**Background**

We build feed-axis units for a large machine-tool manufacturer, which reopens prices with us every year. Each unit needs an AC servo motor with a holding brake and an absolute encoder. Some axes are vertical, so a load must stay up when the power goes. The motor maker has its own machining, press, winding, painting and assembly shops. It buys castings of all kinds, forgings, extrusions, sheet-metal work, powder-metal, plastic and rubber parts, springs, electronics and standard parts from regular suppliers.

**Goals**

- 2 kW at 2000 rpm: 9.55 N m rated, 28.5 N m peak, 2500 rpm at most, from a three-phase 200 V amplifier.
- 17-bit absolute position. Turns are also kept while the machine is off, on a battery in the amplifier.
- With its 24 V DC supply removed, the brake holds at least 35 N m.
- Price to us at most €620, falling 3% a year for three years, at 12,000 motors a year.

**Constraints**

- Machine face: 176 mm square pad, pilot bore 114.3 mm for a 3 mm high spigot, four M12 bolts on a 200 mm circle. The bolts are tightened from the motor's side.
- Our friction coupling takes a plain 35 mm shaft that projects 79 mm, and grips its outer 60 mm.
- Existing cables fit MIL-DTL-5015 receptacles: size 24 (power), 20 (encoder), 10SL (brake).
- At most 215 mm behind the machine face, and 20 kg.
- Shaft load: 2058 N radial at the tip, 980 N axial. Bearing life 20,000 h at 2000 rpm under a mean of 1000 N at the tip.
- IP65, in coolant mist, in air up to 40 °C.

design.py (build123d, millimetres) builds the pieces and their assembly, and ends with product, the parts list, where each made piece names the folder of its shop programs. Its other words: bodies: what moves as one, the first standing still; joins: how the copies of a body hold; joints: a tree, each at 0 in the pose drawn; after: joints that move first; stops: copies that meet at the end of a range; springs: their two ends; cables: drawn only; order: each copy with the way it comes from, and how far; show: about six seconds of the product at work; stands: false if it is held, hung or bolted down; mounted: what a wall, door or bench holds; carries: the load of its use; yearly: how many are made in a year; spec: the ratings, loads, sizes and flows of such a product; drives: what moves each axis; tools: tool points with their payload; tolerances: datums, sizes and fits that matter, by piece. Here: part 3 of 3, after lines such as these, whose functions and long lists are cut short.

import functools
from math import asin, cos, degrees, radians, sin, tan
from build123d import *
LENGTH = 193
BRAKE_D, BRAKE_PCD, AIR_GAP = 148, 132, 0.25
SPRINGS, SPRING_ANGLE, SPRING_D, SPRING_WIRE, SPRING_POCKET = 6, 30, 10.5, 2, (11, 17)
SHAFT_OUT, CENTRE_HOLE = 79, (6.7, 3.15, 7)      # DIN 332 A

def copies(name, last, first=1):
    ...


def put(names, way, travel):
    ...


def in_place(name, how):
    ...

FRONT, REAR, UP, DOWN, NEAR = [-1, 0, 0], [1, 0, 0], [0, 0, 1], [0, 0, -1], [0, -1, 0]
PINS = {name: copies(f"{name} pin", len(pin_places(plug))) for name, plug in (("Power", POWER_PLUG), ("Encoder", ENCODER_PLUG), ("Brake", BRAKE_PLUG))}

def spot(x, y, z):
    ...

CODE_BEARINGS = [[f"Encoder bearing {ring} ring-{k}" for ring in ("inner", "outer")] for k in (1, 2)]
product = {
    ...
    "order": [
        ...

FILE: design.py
        {"group": "brake magnet", "steps": [
            {"put": ["Brake magnet body-1"]}, put("Grommet-1", REAR, 15), put("Brake coil-1", FRONT, 30), in_place("Brake potting-1", "poured")]},
        # The brake is stacked on the rear bracket with its disc loose. The rotor's hub finds the splines in plain view, and only then do the plate's screws load the springs.
        {"group": "rear end", "steps": [
            {"put": ["Rear bracket-1"]}, put("Rear liner-1", FRONT, 30), put("Rear O-ring-1", FRONT, 25), put("Wave spring-1", FRONT, 30),
            put("@brake magnet", FRONT, 35), put(copies("Brake washer", 4), REAR, 15), put(copies("Brake screw", 4), REAR, 30),
            put("Brake gasket-1", REAR, 15), put("Brake pedestal-1", REAR, 15), put("Brake gasket-2", REAR, 15),
            put(["Brake receptacle-1", *PINS["Brake"]], REAR, 25), put(copies("Receptacle washer", 12, 9), REAR, 20), put(copies("Brake receptacle screw", 4), REAR, 45),
            put(copies("Brake spring", SPRINGS), FRONT, 30), put("Brake armature-1", FRONT, 20), put(copies("Brake spacer", 3), FRONT, 25),
            put("@friction disc", FRONT, 20), put("Brake plate-1", FRONT, 20), put("@rotor", FRONT, 60), put(copies("Plate screw", 3), FRONT, 35)]},
        # Against the magnets' pull, a sleeve on the shaft's end runs in the front bearing, and the rear bracket on two guide studs in the frame's threads.
        # The press bears on the shaft's rear end, and through the oil seal's seat on the bearing's inner ring.
        put("@rear end", REAR, 230), put("Front circlip-1", FRONT, 100),
        put(copies("Frame washer", 8, 5), REAR, 15), put(copies("Lock washer", 4), REAR, 15), put(copies("Rear screw", 4), REAR, 45),
        put("Dust seal-1", REAR, 25),
        # The encoder is built and calibrated as a unit. The disc's tracks are centred within 0.002 on the turning hub before the glue is cured.
        {"group": "encoder board", "steps": [{"put": ["Encoder board-1"]}, put("Photodiode chip-1", FRONT, 10), put("Grating-1", FRONT, 10), put("Board socket-1", REAR, 10)]},
        {"group": "encoder", "steps": [
            {"put": ["Encoder base-1"]}, put(copies("Board dowel", 2), REAR, 15), put("Encoder LED-1", REAR, 25),
            put(CODE_BEARINGS[0], REAR, 25), put("Encoder spacer-1", REAR, 25), put(CODE_BEARINGS[1], REAR, 25), put("Encoder hub-1", REAR, 40),
            put("Encoder spring-1", FRONT, 20), put("Encoder circlip-1", FRONT, 20), put("Code disc-1", REAR, 12), put("Turn magnet-1", REAR, 12),
            put("@encoder board", REAR, 20), put(copies("Board screw", 3), REAR, 20), put("Encoder tether-1", FRONT, 20), put(copies("Base screw", 2), FRONT, 25)]},
        # With the brake released and direct current in the winding, the encoder stores its angle to the poles.
        put("@encoder", REAR, 30), put("Hub screw-1", REAR, 50), put(copies("Tether screw", 2), REAR, 40),
        # The receptacle goes on the cover with its leads and plug; the plug is seated while the cover is held beside the motor.
        {"group": "cover", "steps": [
            {"put": ["Encoder cover-1"]}, put("Encoder gasket-1", UP, 15), put(["Encoder receptacle-1", *PINS["Encoder"]], UP, 30),
            put(copies("Receptacle washer", 8, 5), UP, 25), put(copies("Encoder receptacle screw", 4), UP, 35)]},
        put("Cover gasket-1", REAR, 40), put("Board plug-1", REAR, 15), put("@cover", REAR, 45), put(copies("Cover washer", 4), REAR, 45), put(copies("Cover screw", 4), REAR, 60),
        put("Earth washer-1", UP, 15), put("Earth lug-1", UP, 15), put("Earth lock washer-1", UP, 15), put("Earth screw-1", UP, 20),
        put("Pedestal gasket-1", UP, 15), put("Power pedestal-1", UP, 20), put("Power gasket-1", UP, 15), put(["Power receptacle-1", *PINS["Power"]], UP, 30),
        put(copies("Receptacle washer", 4), UP, 25), put(copies("Power receptacle screw", 4), UP, 65),
        put("Oil seal-1", FRONT, 95),
    ],
    "show": [{"move": {"brake": AIR_GAP}, "seconds": 0.5}, {"move": {"shaft": 90}, "seconds": 0.8}, {"move": {"shaft": 1080}, "seconds": 2.2, "steady": True},
             {"move": {"shaft": 720}, "seconds": 1.2}, {"move": {"shaft": 0}, "seconds": 1}, {"move": {"brake": 0}, "seconds": 0.4}],
    # 2058 N is the most that may act across the shaft's tip. At 2000 rpm the front bearing lasts 4100 h under all of it, and 20000 h under a mean of 1200 N.
    "tools": [{"on": "Shaft-1", "at": spot(-SHAFT_OUT, 0, 0), "payload_kg": 210}],
    "carries": [{"on": ["Shaft-1"], "newtons": 2058}],
    "stands": False,
    "mounted": ["Front bracket-1"],
    "spec": {"grams": 18000, "size": [SHAFT_OUT + LENGTH, None, None], "volts": 200, "watts": 2000, "ip": 65,
             "mates": [["Front bracket-1", "PCD 200"]],
             "loads": [{"on": "Shaft-1", "newtons": 2058, "way": DOWN, "at": spot(-SHAFT_OUT, 0, 0)},
                       {"on": "Shaft-1", "newtons": 980, "way": REAR, "at": spot(-SHAFT_OUT, 0, 0)},
                       {"joint": "shaft", "newton_metres": 28.5}]},
}
